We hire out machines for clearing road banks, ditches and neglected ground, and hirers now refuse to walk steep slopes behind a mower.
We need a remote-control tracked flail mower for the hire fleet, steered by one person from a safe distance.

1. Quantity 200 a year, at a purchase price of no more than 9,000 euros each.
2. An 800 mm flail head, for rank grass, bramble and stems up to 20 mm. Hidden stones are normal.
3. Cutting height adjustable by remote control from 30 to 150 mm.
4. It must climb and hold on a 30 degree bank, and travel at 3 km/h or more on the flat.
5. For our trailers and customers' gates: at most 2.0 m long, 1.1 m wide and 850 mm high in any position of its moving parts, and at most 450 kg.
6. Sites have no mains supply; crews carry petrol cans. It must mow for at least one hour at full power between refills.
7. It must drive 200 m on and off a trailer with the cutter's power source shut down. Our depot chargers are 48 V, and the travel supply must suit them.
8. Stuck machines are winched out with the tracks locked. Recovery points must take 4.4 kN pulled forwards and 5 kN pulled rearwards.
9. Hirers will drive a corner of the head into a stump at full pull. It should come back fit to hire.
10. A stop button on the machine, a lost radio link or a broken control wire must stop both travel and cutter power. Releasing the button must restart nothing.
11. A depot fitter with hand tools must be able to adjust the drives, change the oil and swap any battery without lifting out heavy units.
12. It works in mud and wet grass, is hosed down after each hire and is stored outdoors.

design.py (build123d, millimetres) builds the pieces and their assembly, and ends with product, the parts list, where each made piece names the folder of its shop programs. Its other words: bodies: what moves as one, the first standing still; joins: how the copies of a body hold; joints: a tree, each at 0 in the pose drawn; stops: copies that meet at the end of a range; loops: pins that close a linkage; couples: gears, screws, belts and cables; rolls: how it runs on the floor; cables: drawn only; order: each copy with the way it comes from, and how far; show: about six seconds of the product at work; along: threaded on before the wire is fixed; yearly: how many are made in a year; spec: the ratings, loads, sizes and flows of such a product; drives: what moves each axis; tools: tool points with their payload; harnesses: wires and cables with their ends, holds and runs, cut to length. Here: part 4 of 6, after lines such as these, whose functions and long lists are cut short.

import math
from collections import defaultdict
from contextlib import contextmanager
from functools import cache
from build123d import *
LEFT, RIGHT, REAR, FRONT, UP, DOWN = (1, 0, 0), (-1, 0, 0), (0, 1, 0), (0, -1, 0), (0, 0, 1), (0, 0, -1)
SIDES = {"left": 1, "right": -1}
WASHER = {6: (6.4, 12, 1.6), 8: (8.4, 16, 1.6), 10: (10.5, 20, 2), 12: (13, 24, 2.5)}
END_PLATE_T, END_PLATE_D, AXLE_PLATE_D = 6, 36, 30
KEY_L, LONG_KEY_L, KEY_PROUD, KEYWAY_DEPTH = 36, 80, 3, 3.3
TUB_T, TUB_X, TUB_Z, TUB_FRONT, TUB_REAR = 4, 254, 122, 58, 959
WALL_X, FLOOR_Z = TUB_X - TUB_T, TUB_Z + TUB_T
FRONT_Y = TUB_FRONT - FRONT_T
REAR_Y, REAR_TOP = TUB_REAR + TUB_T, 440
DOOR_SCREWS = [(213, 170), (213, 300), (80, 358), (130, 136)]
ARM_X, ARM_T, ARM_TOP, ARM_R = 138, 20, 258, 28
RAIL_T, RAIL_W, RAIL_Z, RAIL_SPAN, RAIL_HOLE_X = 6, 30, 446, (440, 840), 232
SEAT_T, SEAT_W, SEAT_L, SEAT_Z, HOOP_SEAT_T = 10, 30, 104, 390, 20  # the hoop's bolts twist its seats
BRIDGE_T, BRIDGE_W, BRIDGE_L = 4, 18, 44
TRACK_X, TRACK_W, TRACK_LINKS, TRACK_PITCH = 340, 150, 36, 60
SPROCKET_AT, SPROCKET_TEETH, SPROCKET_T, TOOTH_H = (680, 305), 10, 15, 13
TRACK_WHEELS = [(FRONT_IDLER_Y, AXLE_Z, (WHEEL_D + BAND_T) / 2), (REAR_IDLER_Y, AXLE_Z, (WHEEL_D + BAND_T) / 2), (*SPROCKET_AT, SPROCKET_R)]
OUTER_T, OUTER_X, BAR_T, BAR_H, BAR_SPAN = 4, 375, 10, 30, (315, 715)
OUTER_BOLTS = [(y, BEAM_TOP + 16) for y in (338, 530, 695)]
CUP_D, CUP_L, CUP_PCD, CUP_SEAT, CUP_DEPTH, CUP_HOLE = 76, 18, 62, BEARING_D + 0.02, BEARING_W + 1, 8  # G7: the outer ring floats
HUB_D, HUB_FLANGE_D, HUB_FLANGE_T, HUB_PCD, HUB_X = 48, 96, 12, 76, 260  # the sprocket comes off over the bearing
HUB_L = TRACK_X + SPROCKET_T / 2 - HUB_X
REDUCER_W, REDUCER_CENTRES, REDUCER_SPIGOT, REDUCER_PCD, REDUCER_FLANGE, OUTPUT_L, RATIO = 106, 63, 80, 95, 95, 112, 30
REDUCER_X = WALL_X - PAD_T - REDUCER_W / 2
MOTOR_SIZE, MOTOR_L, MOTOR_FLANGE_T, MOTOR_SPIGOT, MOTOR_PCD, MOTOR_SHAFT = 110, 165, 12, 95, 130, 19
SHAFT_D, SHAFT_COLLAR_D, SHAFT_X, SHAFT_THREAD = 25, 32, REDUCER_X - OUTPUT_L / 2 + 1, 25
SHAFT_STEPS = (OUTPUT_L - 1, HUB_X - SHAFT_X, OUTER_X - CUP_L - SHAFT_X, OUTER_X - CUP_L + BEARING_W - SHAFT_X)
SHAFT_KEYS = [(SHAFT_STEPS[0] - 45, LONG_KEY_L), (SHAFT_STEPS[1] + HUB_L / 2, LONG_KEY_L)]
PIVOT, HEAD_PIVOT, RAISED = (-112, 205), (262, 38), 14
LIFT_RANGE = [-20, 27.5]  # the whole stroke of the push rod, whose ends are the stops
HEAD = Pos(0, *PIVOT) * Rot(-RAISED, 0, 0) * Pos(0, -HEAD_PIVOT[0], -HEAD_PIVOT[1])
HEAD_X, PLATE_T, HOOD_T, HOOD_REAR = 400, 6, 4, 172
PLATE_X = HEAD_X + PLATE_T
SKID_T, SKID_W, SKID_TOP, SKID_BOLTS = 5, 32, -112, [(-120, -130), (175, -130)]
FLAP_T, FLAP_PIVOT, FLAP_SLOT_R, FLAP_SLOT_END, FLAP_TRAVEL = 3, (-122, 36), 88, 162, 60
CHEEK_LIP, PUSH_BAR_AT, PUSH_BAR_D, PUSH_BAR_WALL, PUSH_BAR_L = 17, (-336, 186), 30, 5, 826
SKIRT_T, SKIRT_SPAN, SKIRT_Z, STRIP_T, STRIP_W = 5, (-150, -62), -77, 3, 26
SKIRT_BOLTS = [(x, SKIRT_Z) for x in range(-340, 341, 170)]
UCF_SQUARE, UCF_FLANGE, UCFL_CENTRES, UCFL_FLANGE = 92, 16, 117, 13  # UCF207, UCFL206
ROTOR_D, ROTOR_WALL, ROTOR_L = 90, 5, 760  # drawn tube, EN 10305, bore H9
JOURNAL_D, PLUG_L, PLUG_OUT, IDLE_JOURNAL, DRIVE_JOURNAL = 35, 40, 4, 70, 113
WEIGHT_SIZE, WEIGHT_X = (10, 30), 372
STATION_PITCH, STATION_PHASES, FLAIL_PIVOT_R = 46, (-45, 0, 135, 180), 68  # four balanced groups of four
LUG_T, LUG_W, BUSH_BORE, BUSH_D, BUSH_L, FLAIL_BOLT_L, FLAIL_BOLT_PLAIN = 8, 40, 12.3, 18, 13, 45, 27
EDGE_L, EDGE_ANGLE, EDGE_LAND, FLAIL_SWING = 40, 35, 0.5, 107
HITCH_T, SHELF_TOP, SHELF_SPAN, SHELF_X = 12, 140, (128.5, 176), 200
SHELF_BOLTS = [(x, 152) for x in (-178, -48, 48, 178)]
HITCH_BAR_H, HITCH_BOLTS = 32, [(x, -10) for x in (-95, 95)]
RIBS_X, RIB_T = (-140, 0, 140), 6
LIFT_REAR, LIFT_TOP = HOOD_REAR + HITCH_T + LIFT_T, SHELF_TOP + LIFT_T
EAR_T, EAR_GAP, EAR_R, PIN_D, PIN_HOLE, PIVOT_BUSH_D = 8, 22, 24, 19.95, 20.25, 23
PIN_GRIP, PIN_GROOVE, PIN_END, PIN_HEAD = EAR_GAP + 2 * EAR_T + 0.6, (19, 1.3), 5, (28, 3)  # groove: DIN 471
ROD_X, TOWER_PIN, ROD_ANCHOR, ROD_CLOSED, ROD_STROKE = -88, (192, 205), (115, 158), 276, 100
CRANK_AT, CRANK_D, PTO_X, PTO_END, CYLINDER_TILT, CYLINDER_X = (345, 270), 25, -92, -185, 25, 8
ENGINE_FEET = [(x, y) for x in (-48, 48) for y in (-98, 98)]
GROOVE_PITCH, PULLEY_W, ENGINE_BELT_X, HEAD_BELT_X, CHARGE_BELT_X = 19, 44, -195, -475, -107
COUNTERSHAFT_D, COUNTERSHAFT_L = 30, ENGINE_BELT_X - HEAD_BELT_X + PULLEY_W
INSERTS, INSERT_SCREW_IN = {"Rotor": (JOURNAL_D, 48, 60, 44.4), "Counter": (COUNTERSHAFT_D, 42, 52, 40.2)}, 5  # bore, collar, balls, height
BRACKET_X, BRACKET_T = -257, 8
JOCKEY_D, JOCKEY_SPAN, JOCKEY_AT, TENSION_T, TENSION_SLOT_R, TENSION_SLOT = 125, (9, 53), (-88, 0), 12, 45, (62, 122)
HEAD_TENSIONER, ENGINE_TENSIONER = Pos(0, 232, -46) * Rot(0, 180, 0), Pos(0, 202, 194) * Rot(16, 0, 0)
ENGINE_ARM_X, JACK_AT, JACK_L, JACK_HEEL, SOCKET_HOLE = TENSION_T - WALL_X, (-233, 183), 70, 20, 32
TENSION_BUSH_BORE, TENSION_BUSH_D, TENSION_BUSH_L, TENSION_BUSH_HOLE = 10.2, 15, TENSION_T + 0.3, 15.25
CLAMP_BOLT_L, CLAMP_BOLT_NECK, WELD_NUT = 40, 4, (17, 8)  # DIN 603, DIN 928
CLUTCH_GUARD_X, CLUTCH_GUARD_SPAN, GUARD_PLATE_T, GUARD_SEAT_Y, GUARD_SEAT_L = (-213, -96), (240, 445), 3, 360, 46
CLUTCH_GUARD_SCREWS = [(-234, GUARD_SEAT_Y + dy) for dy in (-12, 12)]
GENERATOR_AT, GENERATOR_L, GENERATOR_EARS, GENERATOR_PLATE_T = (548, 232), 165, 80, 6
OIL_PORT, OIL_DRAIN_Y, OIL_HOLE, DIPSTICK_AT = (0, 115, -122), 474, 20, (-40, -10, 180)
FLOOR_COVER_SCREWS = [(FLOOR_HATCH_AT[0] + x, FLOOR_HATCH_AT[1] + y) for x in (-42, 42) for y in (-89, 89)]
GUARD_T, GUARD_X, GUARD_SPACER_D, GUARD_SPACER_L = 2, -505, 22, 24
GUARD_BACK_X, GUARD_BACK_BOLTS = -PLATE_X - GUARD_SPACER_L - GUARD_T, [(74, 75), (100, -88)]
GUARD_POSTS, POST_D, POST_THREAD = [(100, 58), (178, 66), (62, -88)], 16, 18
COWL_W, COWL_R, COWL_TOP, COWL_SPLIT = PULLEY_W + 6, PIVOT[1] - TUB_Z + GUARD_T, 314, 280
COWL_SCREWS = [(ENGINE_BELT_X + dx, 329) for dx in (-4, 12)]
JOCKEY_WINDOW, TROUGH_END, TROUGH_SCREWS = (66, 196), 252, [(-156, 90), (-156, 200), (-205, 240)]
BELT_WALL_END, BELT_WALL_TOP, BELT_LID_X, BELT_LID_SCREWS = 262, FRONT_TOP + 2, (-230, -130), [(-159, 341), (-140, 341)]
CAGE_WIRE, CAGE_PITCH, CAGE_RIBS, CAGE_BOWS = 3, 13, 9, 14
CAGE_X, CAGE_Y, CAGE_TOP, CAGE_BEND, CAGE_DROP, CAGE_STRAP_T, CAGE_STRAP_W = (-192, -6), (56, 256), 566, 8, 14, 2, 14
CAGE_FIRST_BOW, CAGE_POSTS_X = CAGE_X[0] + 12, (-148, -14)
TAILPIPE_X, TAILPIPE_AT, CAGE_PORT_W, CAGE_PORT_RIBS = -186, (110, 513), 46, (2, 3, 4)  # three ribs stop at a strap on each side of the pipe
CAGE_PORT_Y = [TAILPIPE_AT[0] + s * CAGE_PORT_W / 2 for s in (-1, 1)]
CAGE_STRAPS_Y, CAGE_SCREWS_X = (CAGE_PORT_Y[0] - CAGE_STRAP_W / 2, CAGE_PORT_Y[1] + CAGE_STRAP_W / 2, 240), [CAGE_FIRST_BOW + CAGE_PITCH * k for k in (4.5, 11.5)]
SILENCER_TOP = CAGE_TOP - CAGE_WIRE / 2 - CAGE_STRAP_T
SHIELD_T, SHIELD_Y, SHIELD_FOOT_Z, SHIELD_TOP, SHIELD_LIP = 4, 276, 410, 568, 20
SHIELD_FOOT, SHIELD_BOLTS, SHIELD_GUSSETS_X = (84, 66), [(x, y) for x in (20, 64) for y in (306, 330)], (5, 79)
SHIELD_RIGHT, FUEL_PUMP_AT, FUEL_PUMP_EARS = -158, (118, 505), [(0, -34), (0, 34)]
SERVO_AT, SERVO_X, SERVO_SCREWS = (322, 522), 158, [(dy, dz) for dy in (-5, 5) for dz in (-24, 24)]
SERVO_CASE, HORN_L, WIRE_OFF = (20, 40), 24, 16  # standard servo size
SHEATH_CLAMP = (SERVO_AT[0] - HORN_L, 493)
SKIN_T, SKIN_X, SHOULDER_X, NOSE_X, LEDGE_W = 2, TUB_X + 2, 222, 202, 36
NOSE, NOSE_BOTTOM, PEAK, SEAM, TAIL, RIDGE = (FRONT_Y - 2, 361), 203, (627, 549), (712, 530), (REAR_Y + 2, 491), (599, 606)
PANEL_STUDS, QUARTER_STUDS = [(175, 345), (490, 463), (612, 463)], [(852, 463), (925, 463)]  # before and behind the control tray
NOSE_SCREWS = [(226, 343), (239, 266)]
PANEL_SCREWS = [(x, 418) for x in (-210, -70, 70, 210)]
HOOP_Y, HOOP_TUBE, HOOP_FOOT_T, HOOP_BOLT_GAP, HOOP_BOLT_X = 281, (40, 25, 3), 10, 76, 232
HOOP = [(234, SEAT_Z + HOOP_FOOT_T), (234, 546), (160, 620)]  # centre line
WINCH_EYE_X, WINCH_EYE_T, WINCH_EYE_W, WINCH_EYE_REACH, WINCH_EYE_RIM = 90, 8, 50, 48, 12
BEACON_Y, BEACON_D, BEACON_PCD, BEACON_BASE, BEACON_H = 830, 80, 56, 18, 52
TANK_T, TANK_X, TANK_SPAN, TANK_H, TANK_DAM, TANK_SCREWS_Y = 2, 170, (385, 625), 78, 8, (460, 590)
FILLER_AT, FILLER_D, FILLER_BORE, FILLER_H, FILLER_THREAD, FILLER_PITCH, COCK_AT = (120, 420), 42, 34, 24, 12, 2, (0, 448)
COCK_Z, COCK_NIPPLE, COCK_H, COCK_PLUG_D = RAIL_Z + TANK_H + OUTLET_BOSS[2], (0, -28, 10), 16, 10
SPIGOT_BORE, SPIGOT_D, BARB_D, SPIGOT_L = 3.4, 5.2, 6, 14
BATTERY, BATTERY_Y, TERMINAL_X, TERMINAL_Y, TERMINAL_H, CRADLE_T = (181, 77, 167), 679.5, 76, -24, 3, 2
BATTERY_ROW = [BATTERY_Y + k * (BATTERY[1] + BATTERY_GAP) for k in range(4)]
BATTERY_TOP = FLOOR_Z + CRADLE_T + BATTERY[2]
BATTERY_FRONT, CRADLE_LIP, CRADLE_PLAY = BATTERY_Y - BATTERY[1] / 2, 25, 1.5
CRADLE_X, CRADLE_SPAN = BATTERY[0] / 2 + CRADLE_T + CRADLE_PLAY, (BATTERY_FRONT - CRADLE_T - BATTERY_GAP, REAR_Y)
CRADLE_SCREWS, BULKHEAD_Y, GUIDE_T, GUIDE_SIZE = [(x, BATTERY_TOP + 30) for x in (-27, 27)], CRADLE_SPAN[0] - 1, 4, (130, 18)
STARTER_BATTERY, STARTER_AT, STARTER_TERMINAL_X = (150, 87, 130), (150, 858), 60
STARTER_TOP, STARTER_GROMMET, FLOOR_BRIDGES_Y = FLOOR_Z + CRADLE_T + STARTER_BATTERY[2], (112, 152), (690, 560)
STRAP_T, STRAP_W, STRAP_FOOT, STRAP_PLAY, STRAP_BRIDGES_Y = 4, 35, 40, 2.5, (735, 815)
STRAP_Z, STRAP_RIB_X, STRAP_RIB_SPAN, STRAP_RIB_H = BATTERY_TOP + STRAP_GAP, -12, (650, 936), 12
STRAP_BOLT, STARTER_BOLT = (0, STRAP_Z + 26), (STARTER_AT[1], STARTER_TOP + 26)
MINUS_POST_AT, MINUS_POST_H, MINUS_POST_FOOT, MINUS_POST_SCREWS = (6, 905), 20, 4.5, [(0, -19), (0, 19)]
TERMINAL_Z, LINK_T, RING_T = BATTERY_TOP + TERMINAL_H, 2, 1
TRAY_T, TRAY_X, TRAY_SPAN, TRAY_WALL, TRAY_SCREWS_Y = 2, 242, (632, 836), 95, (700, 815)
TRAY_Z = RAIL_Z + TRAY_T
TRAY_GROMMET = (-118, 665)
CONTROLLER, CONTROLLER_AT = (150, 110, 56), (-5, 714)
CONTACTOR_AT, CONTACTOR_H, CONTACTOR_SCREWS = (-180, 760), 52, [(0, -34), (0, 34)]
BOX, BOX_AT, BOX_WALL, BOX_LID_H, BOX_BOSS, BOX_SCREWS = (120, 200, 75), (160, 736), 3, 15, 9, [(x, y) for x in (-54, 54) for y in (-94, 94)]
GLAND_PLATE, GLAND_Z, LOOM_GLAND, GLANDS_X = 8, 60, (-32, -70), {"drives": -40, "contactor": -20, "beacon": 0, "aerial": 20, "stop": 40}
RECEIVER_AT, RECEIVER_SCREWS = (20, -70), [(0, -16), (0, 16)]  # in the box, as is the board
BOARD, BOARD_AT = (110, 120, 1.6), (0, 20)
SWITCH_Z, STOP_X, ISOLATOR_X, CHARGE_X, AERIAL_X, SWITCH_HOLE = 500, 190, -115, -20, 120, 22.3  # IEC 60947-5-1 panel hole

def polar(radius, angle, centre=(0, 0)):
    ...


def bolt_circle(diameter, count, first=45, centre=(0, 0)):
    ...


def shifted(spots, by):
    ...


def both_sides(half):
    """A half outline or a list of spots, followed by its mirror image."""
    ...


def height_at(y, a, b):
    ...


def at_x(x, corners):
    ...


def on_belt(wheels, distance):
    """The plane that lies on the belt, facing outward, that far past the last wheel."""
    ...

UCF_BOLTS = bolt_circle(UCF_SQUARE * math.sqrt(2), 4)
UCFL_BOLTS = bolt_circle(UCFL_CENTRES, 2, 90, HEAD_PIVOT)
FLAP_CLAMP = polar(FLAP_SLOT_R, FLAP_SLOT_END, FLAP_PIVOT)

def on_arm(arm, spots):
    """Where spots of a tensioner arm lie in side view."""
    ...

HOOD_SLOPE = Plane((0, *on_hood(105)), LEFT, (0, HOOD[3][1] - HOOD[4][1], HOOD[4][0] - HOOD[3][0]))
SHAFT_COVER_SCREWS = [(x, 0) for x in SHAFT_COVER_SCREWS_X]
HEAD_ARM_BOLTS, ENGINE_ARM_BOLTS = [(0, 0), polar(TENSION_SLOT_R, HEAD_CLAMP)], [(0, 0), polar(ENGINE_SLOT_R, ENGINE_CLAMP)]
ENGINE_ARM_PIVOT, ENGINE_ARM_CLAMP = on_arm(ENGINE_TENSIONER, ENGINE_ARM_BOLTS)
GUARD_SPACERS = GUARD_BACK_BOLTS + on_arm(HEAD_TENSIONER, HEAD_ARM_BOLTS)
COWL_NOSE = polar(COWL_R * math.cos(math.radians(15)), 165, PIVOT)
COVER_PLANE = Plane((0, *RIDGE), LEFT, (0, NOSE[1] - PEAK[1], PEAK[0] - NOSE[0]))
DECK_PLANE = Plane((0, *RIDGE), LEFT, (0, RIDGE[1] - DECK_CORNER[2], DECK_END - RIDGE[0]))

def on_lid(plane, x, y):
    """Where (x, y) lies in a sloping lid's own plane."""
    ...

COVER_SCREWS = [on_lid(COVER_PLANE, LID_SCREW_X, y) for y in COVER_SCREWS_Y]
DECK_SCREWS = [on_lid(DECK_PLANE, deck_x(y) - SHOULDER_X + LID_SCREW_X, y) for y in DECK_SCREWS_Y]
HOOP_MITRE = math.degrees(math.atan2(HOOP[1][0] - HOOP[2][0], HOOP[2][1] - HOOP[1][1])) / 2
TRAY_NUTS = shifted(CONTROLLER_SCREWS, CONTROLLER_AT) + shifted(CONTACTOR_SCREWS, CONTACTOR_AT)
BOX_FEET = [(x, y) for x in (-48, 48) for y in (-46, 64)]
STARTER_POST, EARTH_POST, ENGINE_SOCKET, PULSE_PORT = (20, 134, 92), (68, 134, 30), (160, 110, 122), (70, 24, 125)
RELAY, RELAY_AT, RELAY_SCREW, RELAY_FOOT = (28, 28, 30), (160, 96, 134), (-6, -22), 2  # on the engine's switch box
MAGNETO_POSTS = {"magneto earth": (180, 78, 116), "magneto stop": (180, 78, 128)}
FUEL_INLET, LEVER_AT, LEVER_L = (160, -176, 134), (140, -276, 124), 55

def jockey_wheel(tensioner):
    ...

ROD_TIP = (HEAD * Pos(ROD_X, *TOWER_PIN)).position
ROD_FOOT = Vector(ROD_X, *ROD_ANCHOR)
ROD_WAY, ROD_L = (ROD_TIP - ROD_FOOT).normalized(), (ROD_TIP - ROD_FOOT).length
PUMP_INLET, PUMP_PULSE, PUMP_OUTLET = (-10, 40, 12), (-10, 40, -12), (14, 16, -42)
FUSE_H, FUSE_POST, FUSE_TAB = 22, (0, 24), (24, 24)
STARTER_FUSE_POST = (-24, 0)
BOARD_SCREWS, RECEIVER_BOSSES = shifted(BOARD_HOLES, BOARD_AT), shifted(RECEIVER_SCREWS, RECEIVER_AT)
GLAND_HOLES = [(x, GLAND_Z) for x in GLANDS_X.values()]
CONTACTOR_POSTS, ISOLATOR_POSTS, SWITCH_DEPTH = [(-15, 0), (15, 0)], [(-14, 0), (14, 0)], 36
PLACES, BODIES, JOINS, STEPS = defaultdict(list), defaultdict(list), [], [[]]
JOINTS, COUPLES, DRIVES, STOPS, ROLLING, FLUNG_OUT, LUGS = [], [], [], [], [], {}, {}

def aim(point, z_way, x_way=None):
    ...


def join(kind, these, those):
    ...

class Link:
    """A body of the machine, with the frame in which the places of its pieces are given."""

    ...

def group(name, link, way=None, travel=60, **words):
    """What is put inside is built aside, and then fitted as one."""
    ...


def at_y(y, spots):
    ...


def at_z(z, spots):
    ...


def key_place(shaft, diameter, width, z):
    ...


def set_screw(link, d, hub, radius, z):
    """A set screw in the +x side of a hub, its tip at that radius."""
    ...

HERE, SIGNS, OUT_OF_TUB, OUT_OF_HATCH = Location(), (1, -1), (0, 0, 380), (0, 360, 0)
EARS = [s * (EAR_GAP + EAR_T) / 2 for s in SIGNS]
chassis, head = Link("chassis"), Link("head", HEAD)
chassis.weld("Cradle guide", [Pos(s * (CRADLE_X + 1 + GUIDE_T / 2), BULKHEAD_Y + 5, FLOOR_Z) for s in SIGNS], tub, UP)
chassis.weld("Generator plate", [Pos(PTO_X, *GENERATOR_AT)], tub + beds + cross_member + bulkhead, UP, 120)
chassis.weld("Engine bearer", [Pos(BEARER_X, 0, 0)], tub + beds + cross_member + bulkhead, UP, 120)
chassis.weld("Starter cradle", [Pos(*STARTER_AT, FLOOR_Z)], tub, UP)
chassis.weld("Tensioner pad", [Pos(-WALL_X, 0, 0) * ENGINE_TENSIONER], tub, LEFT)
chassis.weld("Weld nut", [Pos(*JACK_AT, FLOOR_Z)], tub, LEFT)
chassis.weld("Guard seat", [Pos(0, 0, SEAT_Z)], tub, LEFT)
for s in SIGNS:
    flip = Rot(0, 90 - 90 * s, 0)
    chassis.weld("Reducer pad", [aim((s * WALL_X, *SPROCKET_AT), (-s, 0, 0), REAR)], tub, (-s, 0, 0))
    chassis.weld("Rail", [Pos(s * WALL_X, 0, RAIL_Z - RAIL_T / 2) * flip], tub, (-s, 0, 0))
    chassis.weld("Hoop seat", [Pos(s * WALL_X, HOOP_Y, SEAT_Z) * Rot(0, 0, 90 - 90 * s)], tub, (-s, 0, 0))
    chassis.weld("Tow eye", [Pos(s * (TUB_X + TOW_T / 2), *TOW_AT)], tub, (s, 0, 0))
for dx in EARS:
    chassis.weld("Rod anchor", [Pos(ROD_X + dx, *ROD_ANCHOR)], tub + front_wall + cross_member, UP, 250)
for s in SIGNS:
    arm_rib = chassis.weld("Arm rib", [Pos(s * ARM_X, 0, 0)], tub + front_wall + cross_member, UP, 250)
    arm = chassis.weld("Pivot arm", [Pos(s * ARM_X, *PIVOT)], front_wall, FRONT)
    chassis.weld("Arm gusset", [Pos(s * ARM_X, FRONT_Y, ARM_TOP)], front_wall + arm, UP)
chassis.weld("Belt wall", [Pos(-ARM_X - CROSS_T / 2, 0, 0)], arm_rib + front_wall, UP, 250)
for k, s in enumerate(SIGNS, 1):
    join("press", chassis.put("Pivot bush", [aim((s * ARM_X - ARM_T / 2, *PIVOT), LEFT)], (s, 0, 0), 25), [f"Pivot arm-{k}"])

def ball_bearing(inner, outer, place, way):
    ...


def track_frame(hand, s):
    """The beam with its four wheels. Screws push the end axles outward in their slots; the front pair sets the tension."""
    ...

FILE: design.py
def track_drive(hand, s):
    """Motor, worm reducer, shaft and sprocket."""
    sprocket, motor, out, back = Link(f"{hand} sprocket"), Link(f"{hand} motor"), (s, 0, 0), (-s, 0, 0)
    phase = on_belt(TRACK_WHEELS, 0).z_dir
    shaft, hub = (aim((s * x, *SPROCKET_AT), out, phase) for x in (SHAFT_X, HUB_X))
    flange = aim((s * REDUCER_X, SPROCKET_AT[0] + REDUCER_FLANGE, SPROCKET_AT[1] + REDUCER_CENTRES), REAR, back)
    with group(f"{hand} gear motor", chassis, path=[[-s * 40, 0, 0], [0, 0, 300]]):
        case, worm = chassis.place("Reducer case", Pos(s * REDUCER_X, *SPROCKET_AT)), motor.place("Reducer worm", flange)
        wheel = sprocket.place("Reducer wheel", shaft * Pos(0, 0, REDUCER_X - SHAFT_X))
        chassis.fit(case + worm + wheel)
        unit = chassis.fit(chassis.place("Motor stator", flange) + motor.place("Motor rotor", flange), REAR)
        chassis.screw("Cap screw", 8, 25, [(flange * Pos(*p, MOTOR_FLANGE_T)).position for p in bolt_circle(MOTOR_PCD, 4)], REAR)
    chassis.screw("Bolt", 8, 25, at_x(s * TUB_X, bolt_circle(REDUCER_PCD, 4, centre=SPROCKET_AT)), out)
    with group(f"{hand} sprocket shaft", sprocket, out, 140):
        spindle = sprocket.put("Sprocket shaft", [shaft])
        for z, length in SHAFT_KEYS:
            sprocket.put(f"Key 8x{length}", [key_place(shaft, SHAFT_D, 8, z)], phase, 12)
        join("press", sprocket.put("Sprocket hub", [hub], out, 120), spindle)  # warmed to 150 C and pushed up to the collar
        join("snap", sprocket.put("Hub circlip", [hub * Pos(0, 0, HUB_L + 0.05)], out, 30), spindle)
        teeth = sprocket.put("Sprocket", [hub * Pos(0, 0, HUB_L - SPROCKET_T)], out)
        sprocket.screw("Bolt", 10, 25, [(hub * Pos(*p, HUB_L)).position for p in bolt_circle(HUB_PCD, 4)], out)
        join("press", ball_bearing(sprocket, chassis, shaft * Pos(0, 0, SHAFT_STEPS[2]), out)[0], spindle)
    sprocket.put("End plate", [aim((s * (SHAFT_X - 1), *SPROCKET_AT), back)], back, 10)
    sprocket.screw("Bolt", 10, 25, [(s * (SHAFT_X - 1 - END_PLATE_T), *SPROCKET_AT)], back)
    sprocket.joint(chassis, (s * REDUCER_X, *SPROCKET_AT))
    motor.joint(chassis, flange.position, REAR)
    COUPLES.append({"follows": motor.name, "drive": sprocket.name, "ratio": RATIO, "between": worm + wheel, "unit": True})
    # 1.5 kW at 3000 rpm is 4.8 N m, twice that at peak; the worm passes 75 %; 100 rpm is 3.6 km/h.
    DRIVES.append({"joint": sprocket.name, "by": unit, "rated": 107, "peak": 215, "speed": 600, "brake": True})
    return sprocket, teeth[0]


def outer_plate(s):
    """Covers the sprocket. Its cup slides over the shaft's outer bearing and centres itself on it: the cup's screws stand in wide holes and are tightened last."""
    out, face = (s, 0, 0), s * (OUTER_X + OUTER_T)
    chassis.put("Bearing cup", [aim((s * (OUTER_X - CUP_L), *SPROCKET_AT), out, UP)], out)
    chassis.put("Outer plate", [Pos(s * (OUTER_X + OUTER_T / 2), 0, 0)], out)
    chassis.screw("Bolt", 8, 16, at_x(face, OUTER_BOLTS), out, washer=True)
    chassis.screw("Button screw", 6, 16, at_x(face, bolt_circle(CUP_PCD, 3, 90, SPROCKET_AT)), out, washer=True)


for hand, s in SIDES.items():
    sprocket, teeth = track_drive(hand, s)
    wheels = track_frame(hand, s)
    ROLLING += wheels[:1]
    track = chassis.put("Track", [Pos(s * TRACK_X, 0, 0)], in_place="wound")
    outer_plate(s)
    COUPLES += [{"follows": name, "drive": sprocket.name, "between": [rim, teeth], "belt": track[0]} for name, rim in wheels]


def pin(link, x, spot, s, then=None):
    """A pin through the pair of ears about x, its head toward s."""
    place = aim((x + s * (EAR_GAP / 2 + EAR_T), *spot), (-s, 0, 0))
    shaft = link.each("Pin", [place], (s, 0, 0), 46, then)
    join("snap", link.each("Pin circlip", [place * Pos(0, 0, PIN_GRIP + 0.05)], (-s, 0, 0), 7, then), shaft)


def tensioner(name, piece, link, x, arm, s, way_in):
    """A jockey pulley on an arm that lies on the face at x; it stands out toward s.
    Swung back, it lets the belts be wound on by hand."""
    jockey, way, face = Link(name, link.frame), (s, 0, 0), x + s * TENSION_T
    stud = aim((face, *jockey_wheel(arm)[:2]), way)
    with group(name, link, path=[link.way(leg) for leg in way_in]):
        link.put(piece, [Pos((x + face) / 2, 0, 0) * arm])
        wheel = jockey.place("Jockey pulley", stud * Pos(0, 0, JOCKEY_SPAN[0]))
        link.fit(link.place("Jockey stud", stud) + wheel, way, 15)
    jockey.joint(link, stud.position)
    return wheel


def hose_end(unit, tip, out, ears):
    """A hose is pushed onto the spigot of that unit, and its clip is let go behind the barb. Gives the clip, and the end from which the hose runs on."""
    place = aim(tip, out, ears)
    cuff = chassis.put("Hose end", [place * Pos(0, 0, -SPIGOT_L)], out, SPIGOT_L + 2)
    clip = chassis.put("Hose clip", [place * Pos(0, 0, 2 - SPIGOT_L)], out, SPIGOT_L + 2)
    join("press", cuff, [unit])
    join("clamp", clip, cuff)
    return clip[0], {"on": unit, "by": "fitting", "at": list(tip), "out": list(out)}


def terminal(on, d, at, way, lugs, way_out=OUT_OF_TUB):
    """A terminal screw over the ring lugs of cables, each with the way that its cable leaves."""
    at, way = Vector(at), Vector(way)
    for k, (name, out) in enumerate(lugs.items()):
        LUGS[name] = {"on": on, "by": f"ring M{d}", "at": list(at + way * RING_T * k), "out": out, "row": list(way)}
    return chassis.screw("Cap screw", d, 10, [at + way * RING_T * len(lugs)], way, then=[way_out])


# Push rod, generator and engine
cylinder, ram, generator, crank = Link("lift cylinder"), Link("lift ram"), Link("generator"), Link("crank")
push_rod = chassis.fit(cylinder.place("Lift cylinder", aim(ROD_FOOT, ROD_WAY, LEFT)) + ram.place("Lift ram", aim(ROD_TIP, ROD_WAY, LEFT)), UP, 250)
pin(chassis, ROD_X, ROD_ANCHOR, 1, [(0, 90, 40), (0, 0, 300)])
cylinder.joint(chassis, ROD_FOOT, range=[-12, 10])
engine_jockey = tensioner("engine jockey", "Tensioner quadrant", chassis, ENGINE_ARM_X, ENGINE_TENSIONER, 1, [(0, 8, 24), (22, 0, 0), OUT_OF_TUB])
chassis.each("Tensioner bush", [aim((ENGINE_ARM_X, *ENGINE_ARM_PIVOT), LEFT)], LEFT, 25, [OUT_OF_TUB])
chassis.screw("Bolt", 10, 25, [(ENGINE_ARM_X + TENSION_BUSH_L, *ENGINE_ARM_PIVOT)], LEFT, washer=True, then=[OUT_OF_TUB])
clamp_at = Vector(ENGINE_ARM_X + TENSION_T, *ENGINE_ARM_CLAMP)
chassis.each("Clamp bolt", [aim(clamp_at, LEFT, clamp_at - (clamp_at.X, *ENGINE_ARM_PIVOT))], LEFT, CLAMP_BOLT_L + 12, [OUT_OF_TUB])
generator_pulley = generator.place("Generator rotor", aim((CHARGE_BELT_X, *GENERATOR_AT), LEFT))
chassis.fit(chassis.place("Generator stator", Pos(PTO_X + GENERATOR_PLATE_T, *GENERATOR_AT)) + generator_pulley, path=[[45, 0, 0], [0, 0, 350]])
chassis.screw("Bolt", 10, 20, at_x(PTO_X, bolt_circle(2 * GENERATOR_EARS, 2, 90, GENERATOR_AT)), RIGHT, washer=True, then=[(-45, 0, 0), OUT_OF_TUB])
generator.joint(chassis, (0, *GENERATOR_AT))

ENGINE, CRANK, FUEL_PUMP = Pos(0, *CRANK_AT), aim((0, *CRANK_AT), RIGHT, UP), Vector(at_y(SHIELD_Y + SHIELD_T, [FUEL_PUMP_AT])[0])
throttle, lever = Link("throttle"), Link("throttle lever", ENGINE * Pos(LEVER_AT))
with group("engine", chassis, UP, 450):
    engine = [chassis.place(piece, ENGINE)[0] for piece in ("Engine block", "Fan shroud", "Valve cover", "Carburettor", "Air cleaner", "Silencer")]
    crankshaft = crank.place("Crankshaft", CRANK)
    chassis.fit(engine + crankshaft + lever.place("Throttle lever", HERE) + chassis.place("Dipstick", ENGINE * Pos(DIPSTICK_AT)))
    chassis.put("Oil drain", [ENGINE * Pos(OIL_PORT)], REAR, 15)
    crank.put(f"Key 8x{LONG_KEY_L}", [key_place(CRANK, CRANK_D, 8, -PTO_END - 4 - LONG_KEY_L / 2)], UP, 12)
    charge_pulley = crank.put("Charge pulley", [CRANK * Pos(0, 0, -CHARGE_BELT_X)], RIGHT, 100)
    clutch = crank.put("Clutch", [CRANK * Pos(0, 0, -ENGINE_BELT_X)], RIGHT, 80)
    crank.put("End plate", [CRANK * Pos(0, 0, 1 - PTO_END)], RIGHT, 35)
    crank.screw("Bolt", 10, 25, [(PTO_END - 1 - END_PLATE_T, *CRANK_AT)], RIGHT)
    with group("heat shield", chassis, UP):
        shield = chassis.put("Servo bracket", [HERE])
        chassis.weld("Shield gusset", [Pos(x, 0, 0) for x in SHIELD_GUSSETS_X], shield, REAR, 70)
    chassis.screw("Bolt", 8, 16, at_z(SHIELD_FOOT_Z + SHIELD_T, SHIELD_BOLTS), UP)
    chassis.put("Fuel pump", [Pos(FUEL_PUMP)], REAR)
    chassis.screw("Button screw", 6, 16, at_y(FUEL_PUMP.Y + 4, shifted(FUEL_PUMP_EARS, FUEL_PUMP_AT)), REAR, then=[(0, 200, 0)])
    chassis.each("Lock nut M6", [aim(p, FRONT) for p in at_y(SHIELD_Y, shifted(FUEL_PUMP_EARS, FUEL_PUMP_AT))], FRONT, 9, [(0, 0, 130)])
    horn_at = (SERVO_X, SERVO_AT[0], SERVO_AT[1] + 10)
    servo = chassis.fit(chassis.place("Servo case", Pos(SERVO_X, *SERVO_AT)) + throttle.place("Servo horn", Pos(*horn_at)), LEFT, 35)
    chassis.screw("Cap screw", 4, 8, at_x(SERVO_X + 2.5, shifted(SERVO_SCREWS, SERVO_AT)), LEFT)
    chassis.put("Sheath clamp", [aim((SERVO_X, *SHEATH_CLAMP), LEFT, UP)], LEFT, 50)
    pulse_hose = hose_end(engine[0], (ENGINE * Pos(PULSE_PORT)).position, UP, RIGHT), hose_end("Fuel pump-1", FUEL_PUMP + PUMP_PULSE, REAR, RIGHT)
    feed_hose = hose_end("Fuel pump-1", FUEL_PUMP + PUMP_OUTLET, DOWN, REAR), hose_end("Carburettor-1", (ENGINE * Pos(FUEL_INLET)).position, REAR, LEFT)
    chassis.put("Stop relay", [ENGINE * Pos(RELAY_AT)], UP)
    chassis.screw("Cap screw", 5, 10, [(ENGINE * Pos(RELAY_AT) * Pos(*RELAY_SCREW, RELAY_FOOT)).position], UP)
    for lug, post in MAGNETO_POSTS.items():
        magneto_screw = terminal("Fan shroud-1", 4, (ENGINE * Pos(post)).position, LEFT, {lug: FRONT})
    with group("silencer cage", chassis, UP, 140):  # resistance welded at the crossings
        top_rib = CAGE_TOP - CAGE_DROP
        straps = chassis.put("Cage strap", [Pos(0, y, SILENCER_TOP + CAGE_STRAP_T) for y in CAGE_STRAPS_Y])
        whole, parted = ([top_rib - k * CAGE_PITCH for k in range(CAGE_RIBS) if (k in CAGE_PORT_RIBS) == at_port] for at_port in (False, True))
        ribs = chassis.weld("Cage rib", [Pos(0, 0, z) for z in whole], straps, RIGHT, 20)
        ribs = ribs + chassis.weld("Cage front rib", [Pos(0, 0, z) for z in parted], straps[:1], RIGHT, 20)
        chassis.weld("Cage side rib", [aim((CAGE_X[0], CAGE_PORT_Y[1], z), REAR) for z in parted], straps[1:], RIGHT, 20)
        chassis.weld("Cage post", [Pos(x, CAGE_Y[0] + CAGE_WIRE / 2, top_rib + 4) for x in CAGE_POSTS_X], ribs, REAR, 20)
        chassis.weld("Cage bow", [Pos(CAGE_FIRST_BOW + k * CAGE_PITCH, 0, CAGE_TOP) for k in range(CAGE_BOWS)], straps, UP, 30)
    chassis.screw("Cap screw", 5, 10, [(x, y, SILENCER_TOP + CAGE_STRAP_T) for x in CAGE_SCREWS_X for y in CAGE_STRAPS_Y], UP)
chassis.screw("Bolt", 10, 35, at_z(TUB_Z, shifted(ENGINE_FEET, (0, CRANK_AT[0]))), DOWN, washer=True)
crank.joint(chassis, (0, *CRANK_AT), RIGHT)
throttle.joint(chassis, horn_at, range=[-30, 30])
lever.joint(chassis, (0, 0, 0), DOWN, range=[-13.1, 13.1])
COUPLES.append({"follows": lever.name, "drive": throttle.name, "ratio": HORN_L / LEVER_L, "cable": True})
charge_belt = chassis.put("Charge belt", [Pos(CHARGE_BELT_X, 0, 0)], in_place="wound")
chassis.put("Floor cover", [HERE], DOWN, 20)
chassis.screw("Button screw", 6, 12, at_z(TUB_Z - GUARD_PLATE_T, FLOOR_COVER_SCREWS), DOWN)

# Lift plate
with group("lift plate", head, FRONT, 120):
    lift_plate = head.put("Lift plate", [HERE])
    for dx in EARS:
        head.weld("Lift tower", [Pos(ROD_X + dx, 0, 0)], lift_plate, (0, 1, 1))
        head.weld("Lift ear", [Pos(s * ARM_X + dx, *HEAD_PIVOT) for s in SIGNS], lift_plate, REAR)
for s in SIGNS:
    pin(head, s * ARM_X, HEAD_PIVOT, s)
pin(head, ROD_X, TOWER_PIN, 1)
head.joint(chassis, (0, *HEAD_PIVOT), RIGHT, name="lift", range=LIFT_RANGE)


def ram_travel(lift):
    tip = (Pos(0, *PIVOT) * Rot(-lift, 0, 0) * Pos(0, -PIVOT[0], -PIVOT[1]) * Pos(ROD_TIP)).position
    return round((tip - ROD_FOOT).length - ROD_L, 1)


ram.joint(cylinder, ROD_TIP, ROD_WAY, "slide", range=sorted(map(ram_travel, LIFT_RANGE)))


# Flail head
def flanged_bearing(kind, shaft, x, spot, s, travel):
    """A bearing unit on the face at x, standing toward s."""
    place = aim((x, *spot), (s, 0, 0), (0, s, 0) if kind == "Rotor" else REAR)
    insert = aim((x, *spot), (s, 0, 0), UP if kind == "Rotor" else REAR)
    head.fit(head.place(f"{kind} bearing", place) + shaft.place(f"{kind} bearing ring", insert), (s, 0, 0), travel)
    return insert


def lock_bearing(kind, shaft, insert):
    set_screw(shaft, 6, insert, INSERTS[kind][0] / 2, INSERTS[kind][3] - INSERT_SCREW_IN)


STATION_ANGLES = [phase + 90 * k for phase in STATION_PHASES for k in range(4)]
STATIONS = [Pos((k - (len(STATION_ANGLES) - 1) / 2) * STATION_PITCH, 0, 0) * Rot(angle, 0, 0) for k, angle in enumerate(STATION_ANGLES)]
rotor, countershaft, flap = (Link(name, HEAD) for name in ("rotor", "countershaft", "flap"))
with group("head", head, FRONT, 300):
    hood = head.put("Hood", [HERE])
    slope = HOOD_SLOPE.z_dir
    join("press", head.put("Clinch nut M6", [aim(HOOD_SLOPE.from_local_coords((*p, -HOOD_T)), -slope) for p in SHAFT_COVER_SCREWS], -slope, 5), hood)
    hitch_bar = head.weld("Hitch bar", [Pos(0, HOOD_REAR, 0)], hood, REAR)
    head.weld("Left side plate", [Pos(HEAD_X, 0, 0)], hood + hitch_bar, LEFT)
    right_plate = head.weld("Right side plate", [Pos(-PLATE_X, 0, 0)], hood, RIGHT)
    hitch_ribs = head.weld("Hitch rib", [Pos(x, 0, 0) for x in RIBS_X], hood, REAR)
    head.weld("Hitch shelf", [Pos(0, 0, SHELF_TOP)], hood + hitch_ribs, UP)
    head.weld("Bearing bracket", [Pos(BRACKET_X, 0, 0)], hood + hitch_bar, REAR)
    head.weld("Guard post", [aim(p, RIGHT) for p in at_x(-PLATE_X, GUARD_POSTS)], right_plate, RIGHT)
    head.weld("Guard spacer", [aim(p, RIGHT) for p in at_x(-PLATE_X, GUARD_SPACERS)], right_plate, RIGHT)

    head.put("Skirt", [Pos(0, HOOD_REAR, 0)], REAR, 8)
    head.put("Skirt strip", [Pos(0, HOOD_REAR + SKIRT_T, 0)], REAR, 8)
    head.screw("Button screw", 6, 20, at_y(HOOD_REAR - HOOD_T, SKIRT_BOLTS), FRONT, nut_at=HOOD_T + SKIRT_T + STRIP_T)
    for s in SIGNS:
        head.screw("Bolt", 12, 40, at_x(s * HEAD_X, UCF_BOLTS), (-s, 0, 0))

    # The welded rotor has both journals ground between its centres. On the balancing machine each pair of weights is turned from opposite until it runs true, and welded.
    # The idle stub goes into its hole, and the drive stub swings up the slot of the right plate.
    swing = 20
    with group("rotor", rotor, turn={"at": head.point((HEAD_X + PLATE_T / 2, 0, 0)), "axis": head.way(FRONT), "angle": swing},
               path=[head.way((-62 * math.cos(math.radians(swing)), 0, -62 * math.sin(math.radians(swing)))), head.way((0, 0, -330))]):
        drum = rotor.put("Rotor tube", [aim((-ROTOR_L / 2, 0, 0), LEFT)])
        idle_end, drive_end = (aim((s * (ROTOR_L / 2 + PLUG_OUT - PLUG_L), 0, 0), (s, 0, 0), UP) for s in SIGNS)
        stubs = rotor.weld("Idle stub", [idle_end], drum, LEFT), rotor.weld("Drive stub", [drive_end], drum, RIGHT)
        for station in STATIONS:
            rotor.weld("Rotor lug", [station * Pos(s * (BUSH_L + LUG_T) / 2, 0, 0) for s in SIGNS], drum, station.y_axis.direction, 30)
        for weight in (Pos(s * WEIGHT_X, 0, 0) * Rot(angle, 0, 0) for s in SIGNS for angle in (20, 200)):
            rotor.weld("Balance weight", [weight], drum, weight.y_axis.direction, 30)
        for k, (station, angle) in enumerate(zip(STATIONS, STATION_ANGLES), 1):
            lugs = Link("rotor", HEAD * station * Pos(0, FLAIL_PIVOT_R, 0))
            droop = max(-FLAIL_SWING, min(FLAIL_SWING, (RAISED + 90 - angle) % 360 - 180))  # at rest a flail hangs plumb or lies on the tube
            with group(f"flail pair {k}", lugs, REAR, 60):
                lugs.put("Flail bush", [aim((-BUSH_L / 2, 0, 0), LEFT)])
                for hand, s in SIDES.items():
                    blade = Link(f"{hand} flail {k}", lugs.frame * Rot(droop, 0, 0))
                    blade.put("Flail", [aim((s * 0.15, 0, 0), (s, 0, 0), REAR)], (s, 0, 0), 15)
                    blade.joint(rotor, (0, 0, 0), slack=True)
                    FLUNG_OUT[blade.name] = -droop
            s = math.copysign(1, station.position.X)
            lugs.screw("Flail bolt", 12, FLAIL_BOLT_L, [(s * (BUSH_L / 2 + LUG_T), 0, 0)], (s, 0, 0), nut_at=BUSH_L + 2 * LUG_T)

    for s in SIGNS:
        insert = flanged_bearing("Rotor", rotor, s * PLATE_X, (0, 0), s, DRIVE_JOURNAL)
        head.each("Lock nut M12", [aim(p, (s, 0, 0)) for p in at_x(s * (PLATE_X + UCF_FLANGE), UCF_BOLTS)], (s, 0, 0), 20)
        lock_bearing("Rotor", rotor, insert)
    join("press", head.put("Bearing cap", [aim((PLATE_X, 0, 0), LEFT)], LEFT, 30), ["Rotor bearing-1"])
    inserts = []
    for x, s, wall in ((BRACKET_X, -1, BRACKET_T), (-HEAD_X, 1, PLATE_T)):
        inserts.append(flanged_bearing("Counter", countershaft, x, HEAD_PIVOT, s, 20))
        head.screw("Bolt", 12, 40, at_x(x + s * UCFL_FLANGE, UCFL_BOLTS), (s, 0, 0), washer=True, nut_at=UCFL_FLANGE + wall)
    lay = aim((ENGINE_BELT_X + PULLEY_W / 2, *HEAD_PIVOT), RIGHT, REAR)
    countershaft.put("Countershaft", [lay], RIGHT, COUNTERSHAFT_L)
    for insert in inserts:
        lock_bearing("Counter", countershaft, insert)
    head.put("Shaft cover", [HERE], slope)
    head.screw("Button screw", 6, 10, [HOOD_SLOPE.from_local_coords((*p, GUARD_T)) for p in SHAFT_COVER_SCREWS], slope)
    head.put("Guard back", [HERE], RIGHT, 80)
    head.screw("Bolt", 10, 20, at_x(GUARD_BACK_X, GUARD_BACK_BOLTS), RIGHT)
    pulleys = {}
    for piece, link, place, diameter, key in (
            ("Input pulley", countershaft, aim((ENGINE_BELT_X, *HEAD_PIVOT), LEFT, REAR), COUNTERSHAFT_D, 8),
            ("Output pulley", countershaft, aim((HEAD_BELT_X, *HEAD_PIVOT), RIGHT, REAR), COUNTERSHAFT_D, 8),
            ("Rotor pulley", rotor, aim((HEAD_BELT_X, 0, 0), RIGHT, UP), JOURNAL_D, 10)):
        link.put(f"Key {key}x{KEY_L}", [key_place(place, diameter, key, 0)], place.x_axis.direction, 12)
        pulleys[piece] = link.put(piece, [place], place.z_axis.direction, PULLEY_W + 4)
        set_screw(link, 8, place, diameter / 2 + KEY_PROUD, GROOVE_PITCH / 2)
    head_jockey = tensioner("head jockey", "Tensioner arm", head, GUARD_BACK_X, HEAD_TENSIONER, -1, [(-100, 0, 0)])
    head.screw("Bolt", 10, 35, at_x(GUARD_BACK_X - TENSION_T, on_arm(HEAD_TENSIONER, HEAD_ARM_BOLTS)), RIGHT, washer=True)
    head_belts = head.put("Head belt", [Pos(HEAD_BELT_X + s * GROOVE_PITCH / 2, 0, 0) for s in SIGNS], in_place="wound")

    for hand, s in SIDES.items():
        with group(f"{hand} skid", head, DOWN, 150):
            sole = head.put("Skid sole", [Pos(s * (PLATE_X + SKID_W / 2), 0, 0)])
            skid_plate = head.weld("Skid plate", [Pos(s * (PLATE_X + SKID_T / 2), 0, 0)], sole, UP)
            if hand == "right":
                head.weld("Slot filler", [Pos(-PLATE_X, 0, 0)], skid_plate, LEFT)
        head.screw("Bolt", 10, 25, at_x(s * (PLATE_X + SKID_T), SKID_BOLTS), (s, 0, 0), washer=True, nut_at=SKID_T + PLATE_T)

    with group("flap", flap, (0, -1, 1), 200):
        sheet = flap.put("Flap", [HERE])
        cheeks = [flap.weld(f"{hand.title()} cheek", [Pos(s * PLATE_X, 0, 0)], sheet, (s, 0, 0))[0] for hand, s in SIDES.items()]
        flap.weld("Push bar", [aim((-PUSH_BAR_L / 2, *PUSH_BAR_AT), LEFT)], cheeks, LEFT, PUSH_BAR_L)
    for s in SIGNS:
        head.screw("Bolt", 10, 25, at_x(s * HEAD_X, [FLAP_PIVOT]), (-s, 0, 0), nut_at=PLATE_T + FLAP_T, then=[(0, -250, -60)])  # head inside, clear of the flails
        head.screw("Bolt", 10, 25, at_x(s * (PLATE_X + FLAP_T), [FLAP_CLAMP]), (s, 0, 0), washer=True, nut_at=FLAP_T + PLATE_T)
    head.put("Belt guard", [HERE], RIGHT, 110)
    head.screw("Bolt", 8, 16, at_x(GUARD_X, GUARD_POSTS), RIGHT, washer=True)
head.screw("Bolt", 12, 20, at_z(LIFT_TOP, SHELF_BOLTS), UP, washer=True)
head.screw("Bolt", 12, 20, at_y(LIFT_REAR, HITCH_BOLTS), REAR, washer=True)
engine_belts = chassis.put("Engine belt", [Pos(ENGINE_BELT_X + s * GROOVE_PITCH / 2, 0, 0) for s in SIGNS], in_place="wound")
# The engine belts are tensioned with every guard on: the jack screw under the tub lifts the quadrant, and the nut outside the right wall clamps it.
jack_tip = height_at(JACK_AT[1] - 4.5, *on_arm(ENGINE_TENSIONER, [(y, -JACK_HEEL) for y in JOCKEY_AT]))
with group("jack screw", chassis, DOWN, 60):
    chassis.put(f"Bolt M10x{JACK_L}", [aim((*JACK_AT, jack_tip - JACK_L), DOWN, REAR)])
    chassis.put("Nut M10", [aim((*JACK_AT, TUB_Z), DOWN, REAR)], UP, JACK_L)
chassis.put("Washer M10", [aim((-TUB_X, *ENGINE_ARM_CLAMP), RIGHT)], RIGHT, 20)
chassis.put("Nut M10", [aim((-TUB_X - WASHER[10][2], *ENGINE_ARM_CLAMP), RIGHT)], RIGHT, 20)
chassis.each("Clutch guard", [Pos(0, 0, SEAT_Z)], UP, 10, [(30, 62, 0), OUT_OF_TUB])
chassis.screw("Button screw", 6, 12, at_z(SEAT_Z + GUARD_PLATE_T, CLUTCH_GUARD_SCREWS), UP)
chassis.each("Belt lid", [HERE], FRONT, 15, [(0, 0, 30), (0, -180, 0), OUT_OF_TUB])
chassis.screw("Button screw", 6, 8, at_y(FRONT_Y - GUARD_T, BELT_LID_SCREWS), FRONT)
for half, way_in in (("cowl", {"turn": {"at": [0, *COWL_NOSE], "axis": LEFT, "angle": 20}, "path": [[0, 31, 50], [0, 0, 300]]}), ("trough", {"way": DOWN, "travel": 170})):
    with group(f"belt {half}", chassis, **way_in):
        band = chassis.put(f"Belt {half}", [HERE])
        for s in SIGNS:
            chassis.weld(f"{half.title()} cheek", [Pos(ENGINE_BELT_X + s * (COWL_W + GUARD_T) / 2, 0, 0)], band, (s, 0, 0))
        if half == "trough":
            chassis.weld("Jockey pan", [HERE], band, DOWN)
chassis.screw("Button screw", 6, 8, at_y(FRONT_Y - GUARD_T, COWL_SCREWS), FRONT)
chassis.screw("Button screw", 6, 10, at_z(TUB_Z - GUARD_T, TROUGH_SCREWS), DOWN)

countershaft.joint(head, (BRACKET_X, *HEAD_PIVOT), RIGHT)
rotor.joint(head, (0, 0, 0), RIGHT)
flap.joint(head, (0, *FLAP_PIVOT), range=[0, FLAP_TRAVEL], holds_by=["Left side plate-1", cheeks[0]])
COUPLES += [
    {"follows": "countershaft", "drive": "crank", "between": pulleys["Input pulley"] + clutch, "belt": engine_belts[0]},
    {"follows": "engine jockey", "drive": "crank", "between": engine_jockey + clutch, "belt": engine_belts[1], "crossed": True},
    {"follows": "rotor", "drive": "countershaft", "between": pulleys["Rotor pulley"] + pulleys["Output pulley"], "belt": head_belts[0]},
    {"follows": "head jockey", "drive": "countershaft", "between": head_jockey + pulleys["Output pulley"], "belt": head_belts[1], "crossed": True},
    {"follows": "generator", "drive": "crank", "between": generator_pulley + charge_pulley, "belt": charge_belt[0]},
]
DRIVES += [
    {"joint": "crank", "by": engine[:1] + crankshaft, "rated": 24, "peak": 26, "speed": 21600},
    {"joint": "lift ram", "by": push_rod, "rated": 6000, "peak": 7000, "speed": 7, "brake": True},  # 42 W from 96 W; its check valve holds the load
    {"joint": "throttle", "by": servo, "rated": 0.7, "peak": 2, "speed": 300},
]

# Batteries
chassis.each("Starter battery", [Pos(*STARTER_AT, FLOOR_Z + CRADLE_T) * Rot(0, 0, 90)], UP, CRADLE_LIP, [OUT_OF_HATCH])
chassis.each("Starter strap", [HERE], UP, 6, [(-52, 0, 0), OUT_OF_HATCH])
chassis.screw("Cap screw", 8, 20, at_x(WALL_X - STRAP_T, [STARTER_BOLT]), RIGHT, nut_at=STRAP_T + TUB_T, then=[(-60, 0, 0), OUT_OF_HATCH])
starter_plus, starter_minus = (Vector(STARTER_AT[0], STARTER_AT[1] + s * STARTER_TERMINAL_X, STARTER_TOP + TERMINAL_H) for s in SIGNS)
chassis.each("Starter fuse", [Pos(starter_plus)], UP, 3, [OUT_OF_HATCH])
chassis.screw("Cap screw", 5, 10, [starter_plus + (0, 0, LINK_T)], UP, then=[OUT_OF_HATCH])
PLUS_POLES, MINUS_POLES = ([Vector(x, y + TERMINAL_Y, TERMINAL_Z) for y in BATTERY_ROW] for x in (-TERMINAL_X, TERMINAL_X))
FUSE_AT, STRAP_TOP, PAD_Z = PLUS_POLES[-1], STRAP_Z + STRAP_T, BATTERY_TOP - BATTERY[2] / 2
with group("battery pack", chassis, REAR, 345):
    cradle = chassis.put("Battery cradle", [HERE])
    join("press", chassis.put("Clinch nut M6", [aim(p, FRONT) for p in at_y(REAR_Y - CRADLE_T, CRADLE_SCREWS)], FRONT, 5), cradle)
    join("glue", chassis.put("Battery pad", [Pos(0, REAR_Y - CRADLE_T, PAD_Z)], FRONT, 10), cradle)
    join("glue", chassis.put("Battery pad", [Pos(0, CRADLE_SPAN[0] + CRADLE_T, PAD_Z) * Rot(0, 0, 180)], REAR, 10), cradle)
    for y in reversed(BATTERY_ROW):
        block = chassis.each("Traction battery", [Pos(0, y, FLOOR_Z + CRADLE_T)], UP, CRADLE_LIP - 1, [(200, 0, 0)])
        if y > BATTERY_Y:
            join("glue", chassis.put("Battery pad", [Pos(0, y - BATTERY[1] / 2, PAD_Z)], FRONT, 10), block)
    with group("battery strap", chassis, turn={"at": [0, CRADLE_SPAN[0] + CRADLE_T, STRAP_TOP], "axis": LEFT, "angle": 10}, path=[[0, *polar(30, 10)], [0, 0, 60]]):
        battery_strap = chassis.put("Battery strap", [HERE])
        chassis.weld("Strap rib", [Pos(STRAP_RIB_X, 0, STRAP_TOP)], battery_strap, UP)
        strap_bridges = chassis.weld("Tie bridge", [aim((BRIDGE_T, y, STRAP_TOP), LEFT, REAR) for y in STRAP_BRIDGES_Y], battery_strap, UP)
        join("glue", chassis.put("Strap pad", [Pos(0, 0, STRAP_Z)], DOWN, 10), battery_strap)
    chassis.screw("Cap screw", 8, 20, at_y(REAR_Y, [STRAP_BOLT]), REAR, nut_at=CRADLE_T + STRAP_T)
    chassis.put("Minus post", [Pos(*MINUS_POST_AT, STRAP_TOP)], UP)
    chassis.screw("Cap screw", 4, 8, at_z(STRAP_TOP + MINUS_POST_FOOT, shifted(MINUS_POST_SCREWS, MINUS_POST_AT)), UP)
    chassis.put("Fuse block", [Pos(FUSE_AT)], UP)
    chassis.screw("Cap screw", 5, 10, [FUSE_AT + (0, 0, LINK_T)], UP)
    blocks = [f"Traction battery-{k}" for k in range(len(BATTERY_ROW), 0, -1)]
    terminal(blocks[0], 5, MINUS_POLES[0], UP, {"first battery": RIGHT})
    for k, (plus, minus) in enumerate(zip(PLUS_POLES, MINUS_POLES[1:]), 1):  # a flexible link arches over the strap to the next battery
        terminal(blocks[k - 1], 5, plus, UP, {f"link {k} plus": list((minus - plus).normalized())})
        terminal(blocks[k], 5, minus, UP, {f"link {k} minus": list((plus - minus).normalized())})
# The pack's two poles lie just inside the door.
terminal("Minus post-1", 6, (*MINUS_POST_AT, STRAP_TOP + MINUS_POST_H), UP, {"pack return": FRONT, "pack minus": LEFT, "charger minus": RIGHT})
terminal("Fuse block-1", 6, FUSE_AT + (*FUSE_POST, FUSE_H), UP, {"main fuse": RIGHT})
terminal("Starter fuse-1", 6, starter_plus + (*STARTER_FUSE_POST, FUSE_H), UP, {"starter fuse": FRONT}, OUT_OF_HATCH)
terminal("Starter battery-1", 5, starter_minus, UP, {"starter minus": FRONT}, (40, 360, 30))
starter_post = (ENGINE * Pos(STARTER_POST)).position
chassis.put("Pump breaker", [Pos(starter_post)], UP, 150)
terminal("Pump breaker-1", 6, starter_post + (0, 0, LINK_T), UP, {"starter": LEFT})
terminal("Pump breaker-1", 6, starter_post + (*STARTER_FUSE_POST, FUSE_H), UP, {"pump feed": REAR})
earth_screw = terminal("Engine block-1", 6, (ENGINE * Pos(EARTH_POST)).position, UP, {"engine earth": (0.6, 0.8, 0), "pump earth": (-0.6, 0.8, 0)})

# Fuel tank, TIG welded and leak tested
cock_lever = Link("fuel cock")
with group("tank", chassis, UP, 150):
    tank = chassis.put("Tank base", [Pos(0, 0, RAIL_Z)])
    tank_top = chassis.weld("Tank top", [Pos(0, 0, RAIL_Z)], tank, UP, 90)
    chassis.weld("Filler neck", [Pos(*FILLER_AT, RAIL_Z + TANK_H)], tank_top, UP)
    chassis.weld("Outlet boss", [Pos(*COCK_AT, RAIL_Z + TANK_H)], tank_top, UP)
    chassis.put("Fuel pickup", [Pos(*COCK_AT, COCK_Z)], in_place="threaded")
    cock = chassis.fit(chassis.place("Fuel cock", Pos(*COCK_AT, COCK_Z)) + cock_lever.place("Fuel cock lever", Pos(*COCK_AT, COCK_Z)), UP, 12)
    chassis.put("Fuel cap", [Pos(*FILLER_AT, RAIL_Z + TANK_H + FILLER_H)], UP, 15)
chassis.screw("Button screw", 6, 8, at_z(RAIL_Z + TANK_T, both_sides([(RAIL_HOLE_X, y) for y in TANK_SCREWS_Y])), UP)
cock_lever.joint(chassis, (*COCK_AT, COCK_Z), UP, range=[0, 90], holds_by=cock)
suction_hose = hose_end(cock[0], Vector(*COCK_AT, COCK_Z) + COCK_NIPPLE, FRONT, RIGHT), hose_end("Fuel pump-1", FUEL_PUMP + PUMP_INLET, REAR, UP)

# Control tray and switch panel
box = Link("chassis", Pos(*BOX_AT, TRAY_Z))
with group("control tray", chassis, UP, 150):
    tray = chassis.put("Control tray", [Pos(0, 0, RAIL_Z)])
    join("press", chassis.put("Clinch nut M4", [aim(p, DOWN) for p in at_z(RAIL_Z, TRAY_NUTS)], DOWN, 5), tray)
    join("snap", chassis.put("Tray grommet", [Pos(*TRAY_GROMMET, RAIL_Z)], DOWN, 10), tray)
    for piece, spot in (("Servo controller", CONTROLLER_AT), ("Contactor", CONTACTOR_AT)):
        chassis.put(piece, [Pos(*spot, TRAY_Z)], UP)
    chassis.screw("Cap screw", 4, 10, at_z(TRAY_Z + 4, TRAY_NUTS), UP)
    with group("control box", box, UP):
        box.put("Control box", [HERE])
        glands = dict(zip(GLANDS_X, box.each("Cable gland", [aim(p, REAR, UP) for p in at_y(BOX[1] / 2, GLAND_HOLES)], REAR, 10)))
        loom_gland = box.put("Loom gland", [aim((*LOOM_GLAND, 0), DOWN)], DOWN, 10)
        box.put("Receiver", [Pos(*RECEIVER_AT, BOX_BOSS)], UP, 80)
        box.screw("Cap screw", 4, 10, at_z(BOX_BOSS + 4, RECEIVER_BOSSES), UP)
        box.put("Control board", [Pos(*BOARD_AT, BOX_BOSS)], UP, 80)
        box.screw("Cap screw", 3, 8, at_z(BOX_BOSS + BOARD[2], BOARD_SCREWS), UP)
    box.screw("Cap screw", 4, 8, at_z(-TRAY_T, BOX_FEET), DOWN)
chassis.screw("Button screw", 6, 8, at_z(TRAY_Z, both_sides([(RAIL_HOLE_X, y) for y in TRAY_SCREWS_Y])), UP)
with group("switch panel", chassis, REAR, 80):
    chassis.put("Rear panel", [HERE])
    for x, front, behind in ((STOP_X, "Stop button", "Stop contacts"), (ISOLATOR_X, "Isolator knob", "Isolator body"),
                             (CHARGE_X, "Charge socket", "Charge socket back"), (AERIAL_X, "Aerial", "Aerial nut")):
        hole = aim((x, REAR_Y + SKIN_T, SWITCH_Z), REAR, LEFT)
        chassis.put(front, [hole], REAR, 20)
        chassis.put(behind, [hole], FRONT, 20)
panel_screws = chassis.screw("Button screw", 6, 10, at_y(REAR_Y + SKIN_T, PANEL_SCREWS), REAR)
for (dx, _), lug in zip(ISOLATOR_POSTS, ({"isolator out": RIGHT}, {"isolator in": DOWN, "generator": UP})):
    terminal("Isolator body-1", 6, (ISOLATOR_X + dx, REAR_Y - SWITCH_DEPTH, SWITCH_Z), FRONT, lug)
for post, lug in zip(shifted(CONTACTOR_POSTS, CONTACTOR_AT), ({"contactor in": REAR}, {"contactor out": LEFT})):
    terminal("Contactor-1", 6, (*post, TRAY_Z + CONTACTOR_H), UP, lug)
box.put("Control box lid", [Pos(0, 0, BOX[2])], UP)
box.screw("Cap screw", 4, 10, at_z(BOX[2] + BOX_WALL, BOX_SCREWS), UP)

# Hoop
with group("hoop", chassis, UP, 260):
    (post_x, foot_z), (_, knee_z), (beam_x, beam_z) = HOOP
    beam = chassis.put("Hoop beam", [aim((beam_x, HOOP_Y, beam_z), RIGHT, UP)])
    winch_eye = chassis.weld("Winch eye", [Pos(WINCH_EYE_X, HOOP_Y, beam_z)], beam, LEFT, 90)
    for s in SIGNS:
        run, rise = polar(1, 90 - 2 * HOOP_MITRE)
        rafter = chassis.weld("Hoop rafter", [aim((s * post_x, HOOP_Y, knee_z), (-s * run, 0, rise), (s * rise, 0, run))], beam, (s, 0, 0))
        post = chassis.weld("Hoop post", [aim((s * post_x, HOOP_Y, foot_z), UP, (s, 0, 0))], rafter, DOWN)
        chassis.weld("Hoop foot", [aim((s * HOOP_BOLT_X, HOOP_Y, SEAT_Z), UP, (s, 0, 0))], post, DOWN)
chassis.screw("Cap screw", 8, 20, [(s * HOOP_BOLT_X, HOOP_Y + e * HOOP_BOLT_GAP / 2, foot_z) for s in SIGNS for e in SIGNS], UP)

# Body panels
for hand, s in SIDES.items():
    for kind, studs, plane, nuts in (("side", PANEL_STUDS, COVER_PLANE, COVER_SCREWS), ("quarter", QUARTER_STUDS, DECK_PLANE, DECK_SCREWS)):
        with group(f"{hand} {kind} panel", chassis, (s, 0, 0), 16):
            panel = chassis.put(f"{hand.title()} {kind} panel", [HERE])
            join("press", chassis.put("Stud M6x16", [aim(p, (-s, 0, 0)) for p in at_x(s * SKIN_X, studs)], (s, 0, 0), 20), panel)
            join("press", chassis.put("Clinch nut M6", [aim(plane.from_local_coords((s * u, v, -SKIN_T)), -plane.z_dir) for u, v in nuts], -plane.z_dir, 5), panel)
        for y, z in studs:
            inward, rise = (38, 18) if y < TANK_SPAN[0] else (56, 18) if y < TANK_SPAN[1] else (10, 41) if y < TRAY_SPAN[1] else (10, 20)  # the gap under the shoulder
            chassis.each("Lock nut M6", [aim((s * WALL_X, y, z), (-s, 0, 0))], (-s, 0, 0), 11,
                         [(0, 0, 46), (-s * inward, 0, rise), *([(-s * 60, 0, 0)] if y > TANK_SPAN[1] else []), OUT_OF_TUB])
chassis.screw("Button screw", 6, 8, at_y(NOSE[0], both_sides(NOSE_SCREWS)), FRONT)
chassis.put("Battery door", [HERE], REAR)
chassis.screw("Button screw", 6, 10, at_y(REAR_Y + SKIN_T, both_sides(DOOR_SCREWS) + CRADLE_SCREWS), REAR)
chassis.put("Vent cover", [COVER_PLANE.location], UP)
with group("deck", chassis, UP, 80):
    chassis.put("Deck", [DECK_PLANE.location])
    beacon_at = DECK_PLANE.location * Pos(*on_lid(DECK_PLANE, 0, BEACON_Y), SKIN_T)
    chassis.fit(chassis.place("Beacon base", beacon_at) + chassis.place("Beacon lens", beacon_at), UP)
    chassis.screw("Cap screw", 4, 10, [(beacon_at * Pos(*p, -SKIN_T)).position for p in bolt_circle(BEACON_PCD, 3, 90)], -DECK_PLANE.z_dir)
for plane, spots in ((COVER_PLANE, COVER_SCREWS), (DECK_PLANE, DECK_SCREWS)):
    chassis.screw("Button screw", 6, 12, [plane.from_local_coords((*p, SKIN_T)) for p in both_sides(spots)], plane.z_dir)

# Wiring
# 48 V, 70 A: the generator carries both drives through isolator, contactor and servo controller. Four batteries in series (100 A fuse) float on it at 13.75 V each,
# and give the peaks and short moves with the engine off; the charging socket has a 10 A fuse.
# 12 V (80 A cranking): starter battery with a 100 A fuse, kept up by the engine's charge coil. The engine's key switch and 10 A fuse feed the controls, 2 A, at J1.
# 5 V, 2 A: converter on the control board, for its controller, the receiver (J4) and the throttle servo (J3).
# Track motors: 37 A phases from the servo controller; each feedback cable carries the encoder and the brake coil. The board commands both at J5.
# Push rod: 8 A from its own 15 A breaker on the starter's post, reversed by relays K3 and K4, at J2. Starter, stop relay and oil switch: K1, K2 and an input, at J1. Beacon: J8.
# The stop button (J6) feeds every coil through the self-holding relay K5: opened, it drops the contactor (J7), so that the brakes close, and the stop relay.
# The stop relay sits on the engine and earths the magneto at rest. The engine fires only while K2 feeds it: a pulled plug, a parted loom or a dead board stops it.
# Releasing the button starts nothing: K5 stays open until the operator resets it from the transmitter, with the sticks centred.


def wire_end(on, by, at, out, **words):
    return {"on": on, "by": by, "at": list(at), "out": list(out), **words}


def board_plug(ref):
    """Its housing goes on once the cable is through its gland."""
    return {"board": "Control board-1", "ref": ref, "fitted_in_place": True}


def controller_end(by, x, y, z, out, **words):
    return wire_end("Servo controller-1", by, (CONTROLLER_AT[0] + x, CONTROLLER_AT[1] + y, TRAY_Z + z), out, **words)


def bridge_tie(bridge, bundle):
    place = PLACES["Tie bridge"][int(bridge.split("-")[1]) - 1]
    return {"tie": bridge, "at": list((place * Pos(0, BRIDGE_W - 3.5, bundle / 2 + 0.3)).position), "along": list(place.x_axis.direction)}


def through_gland(name):
    return {"gland": {"by": glands[name], "at": box.point((GLANDS_X[name], BOX[1] / 2 + 7, GLAND_Z)), "along": REAR}}
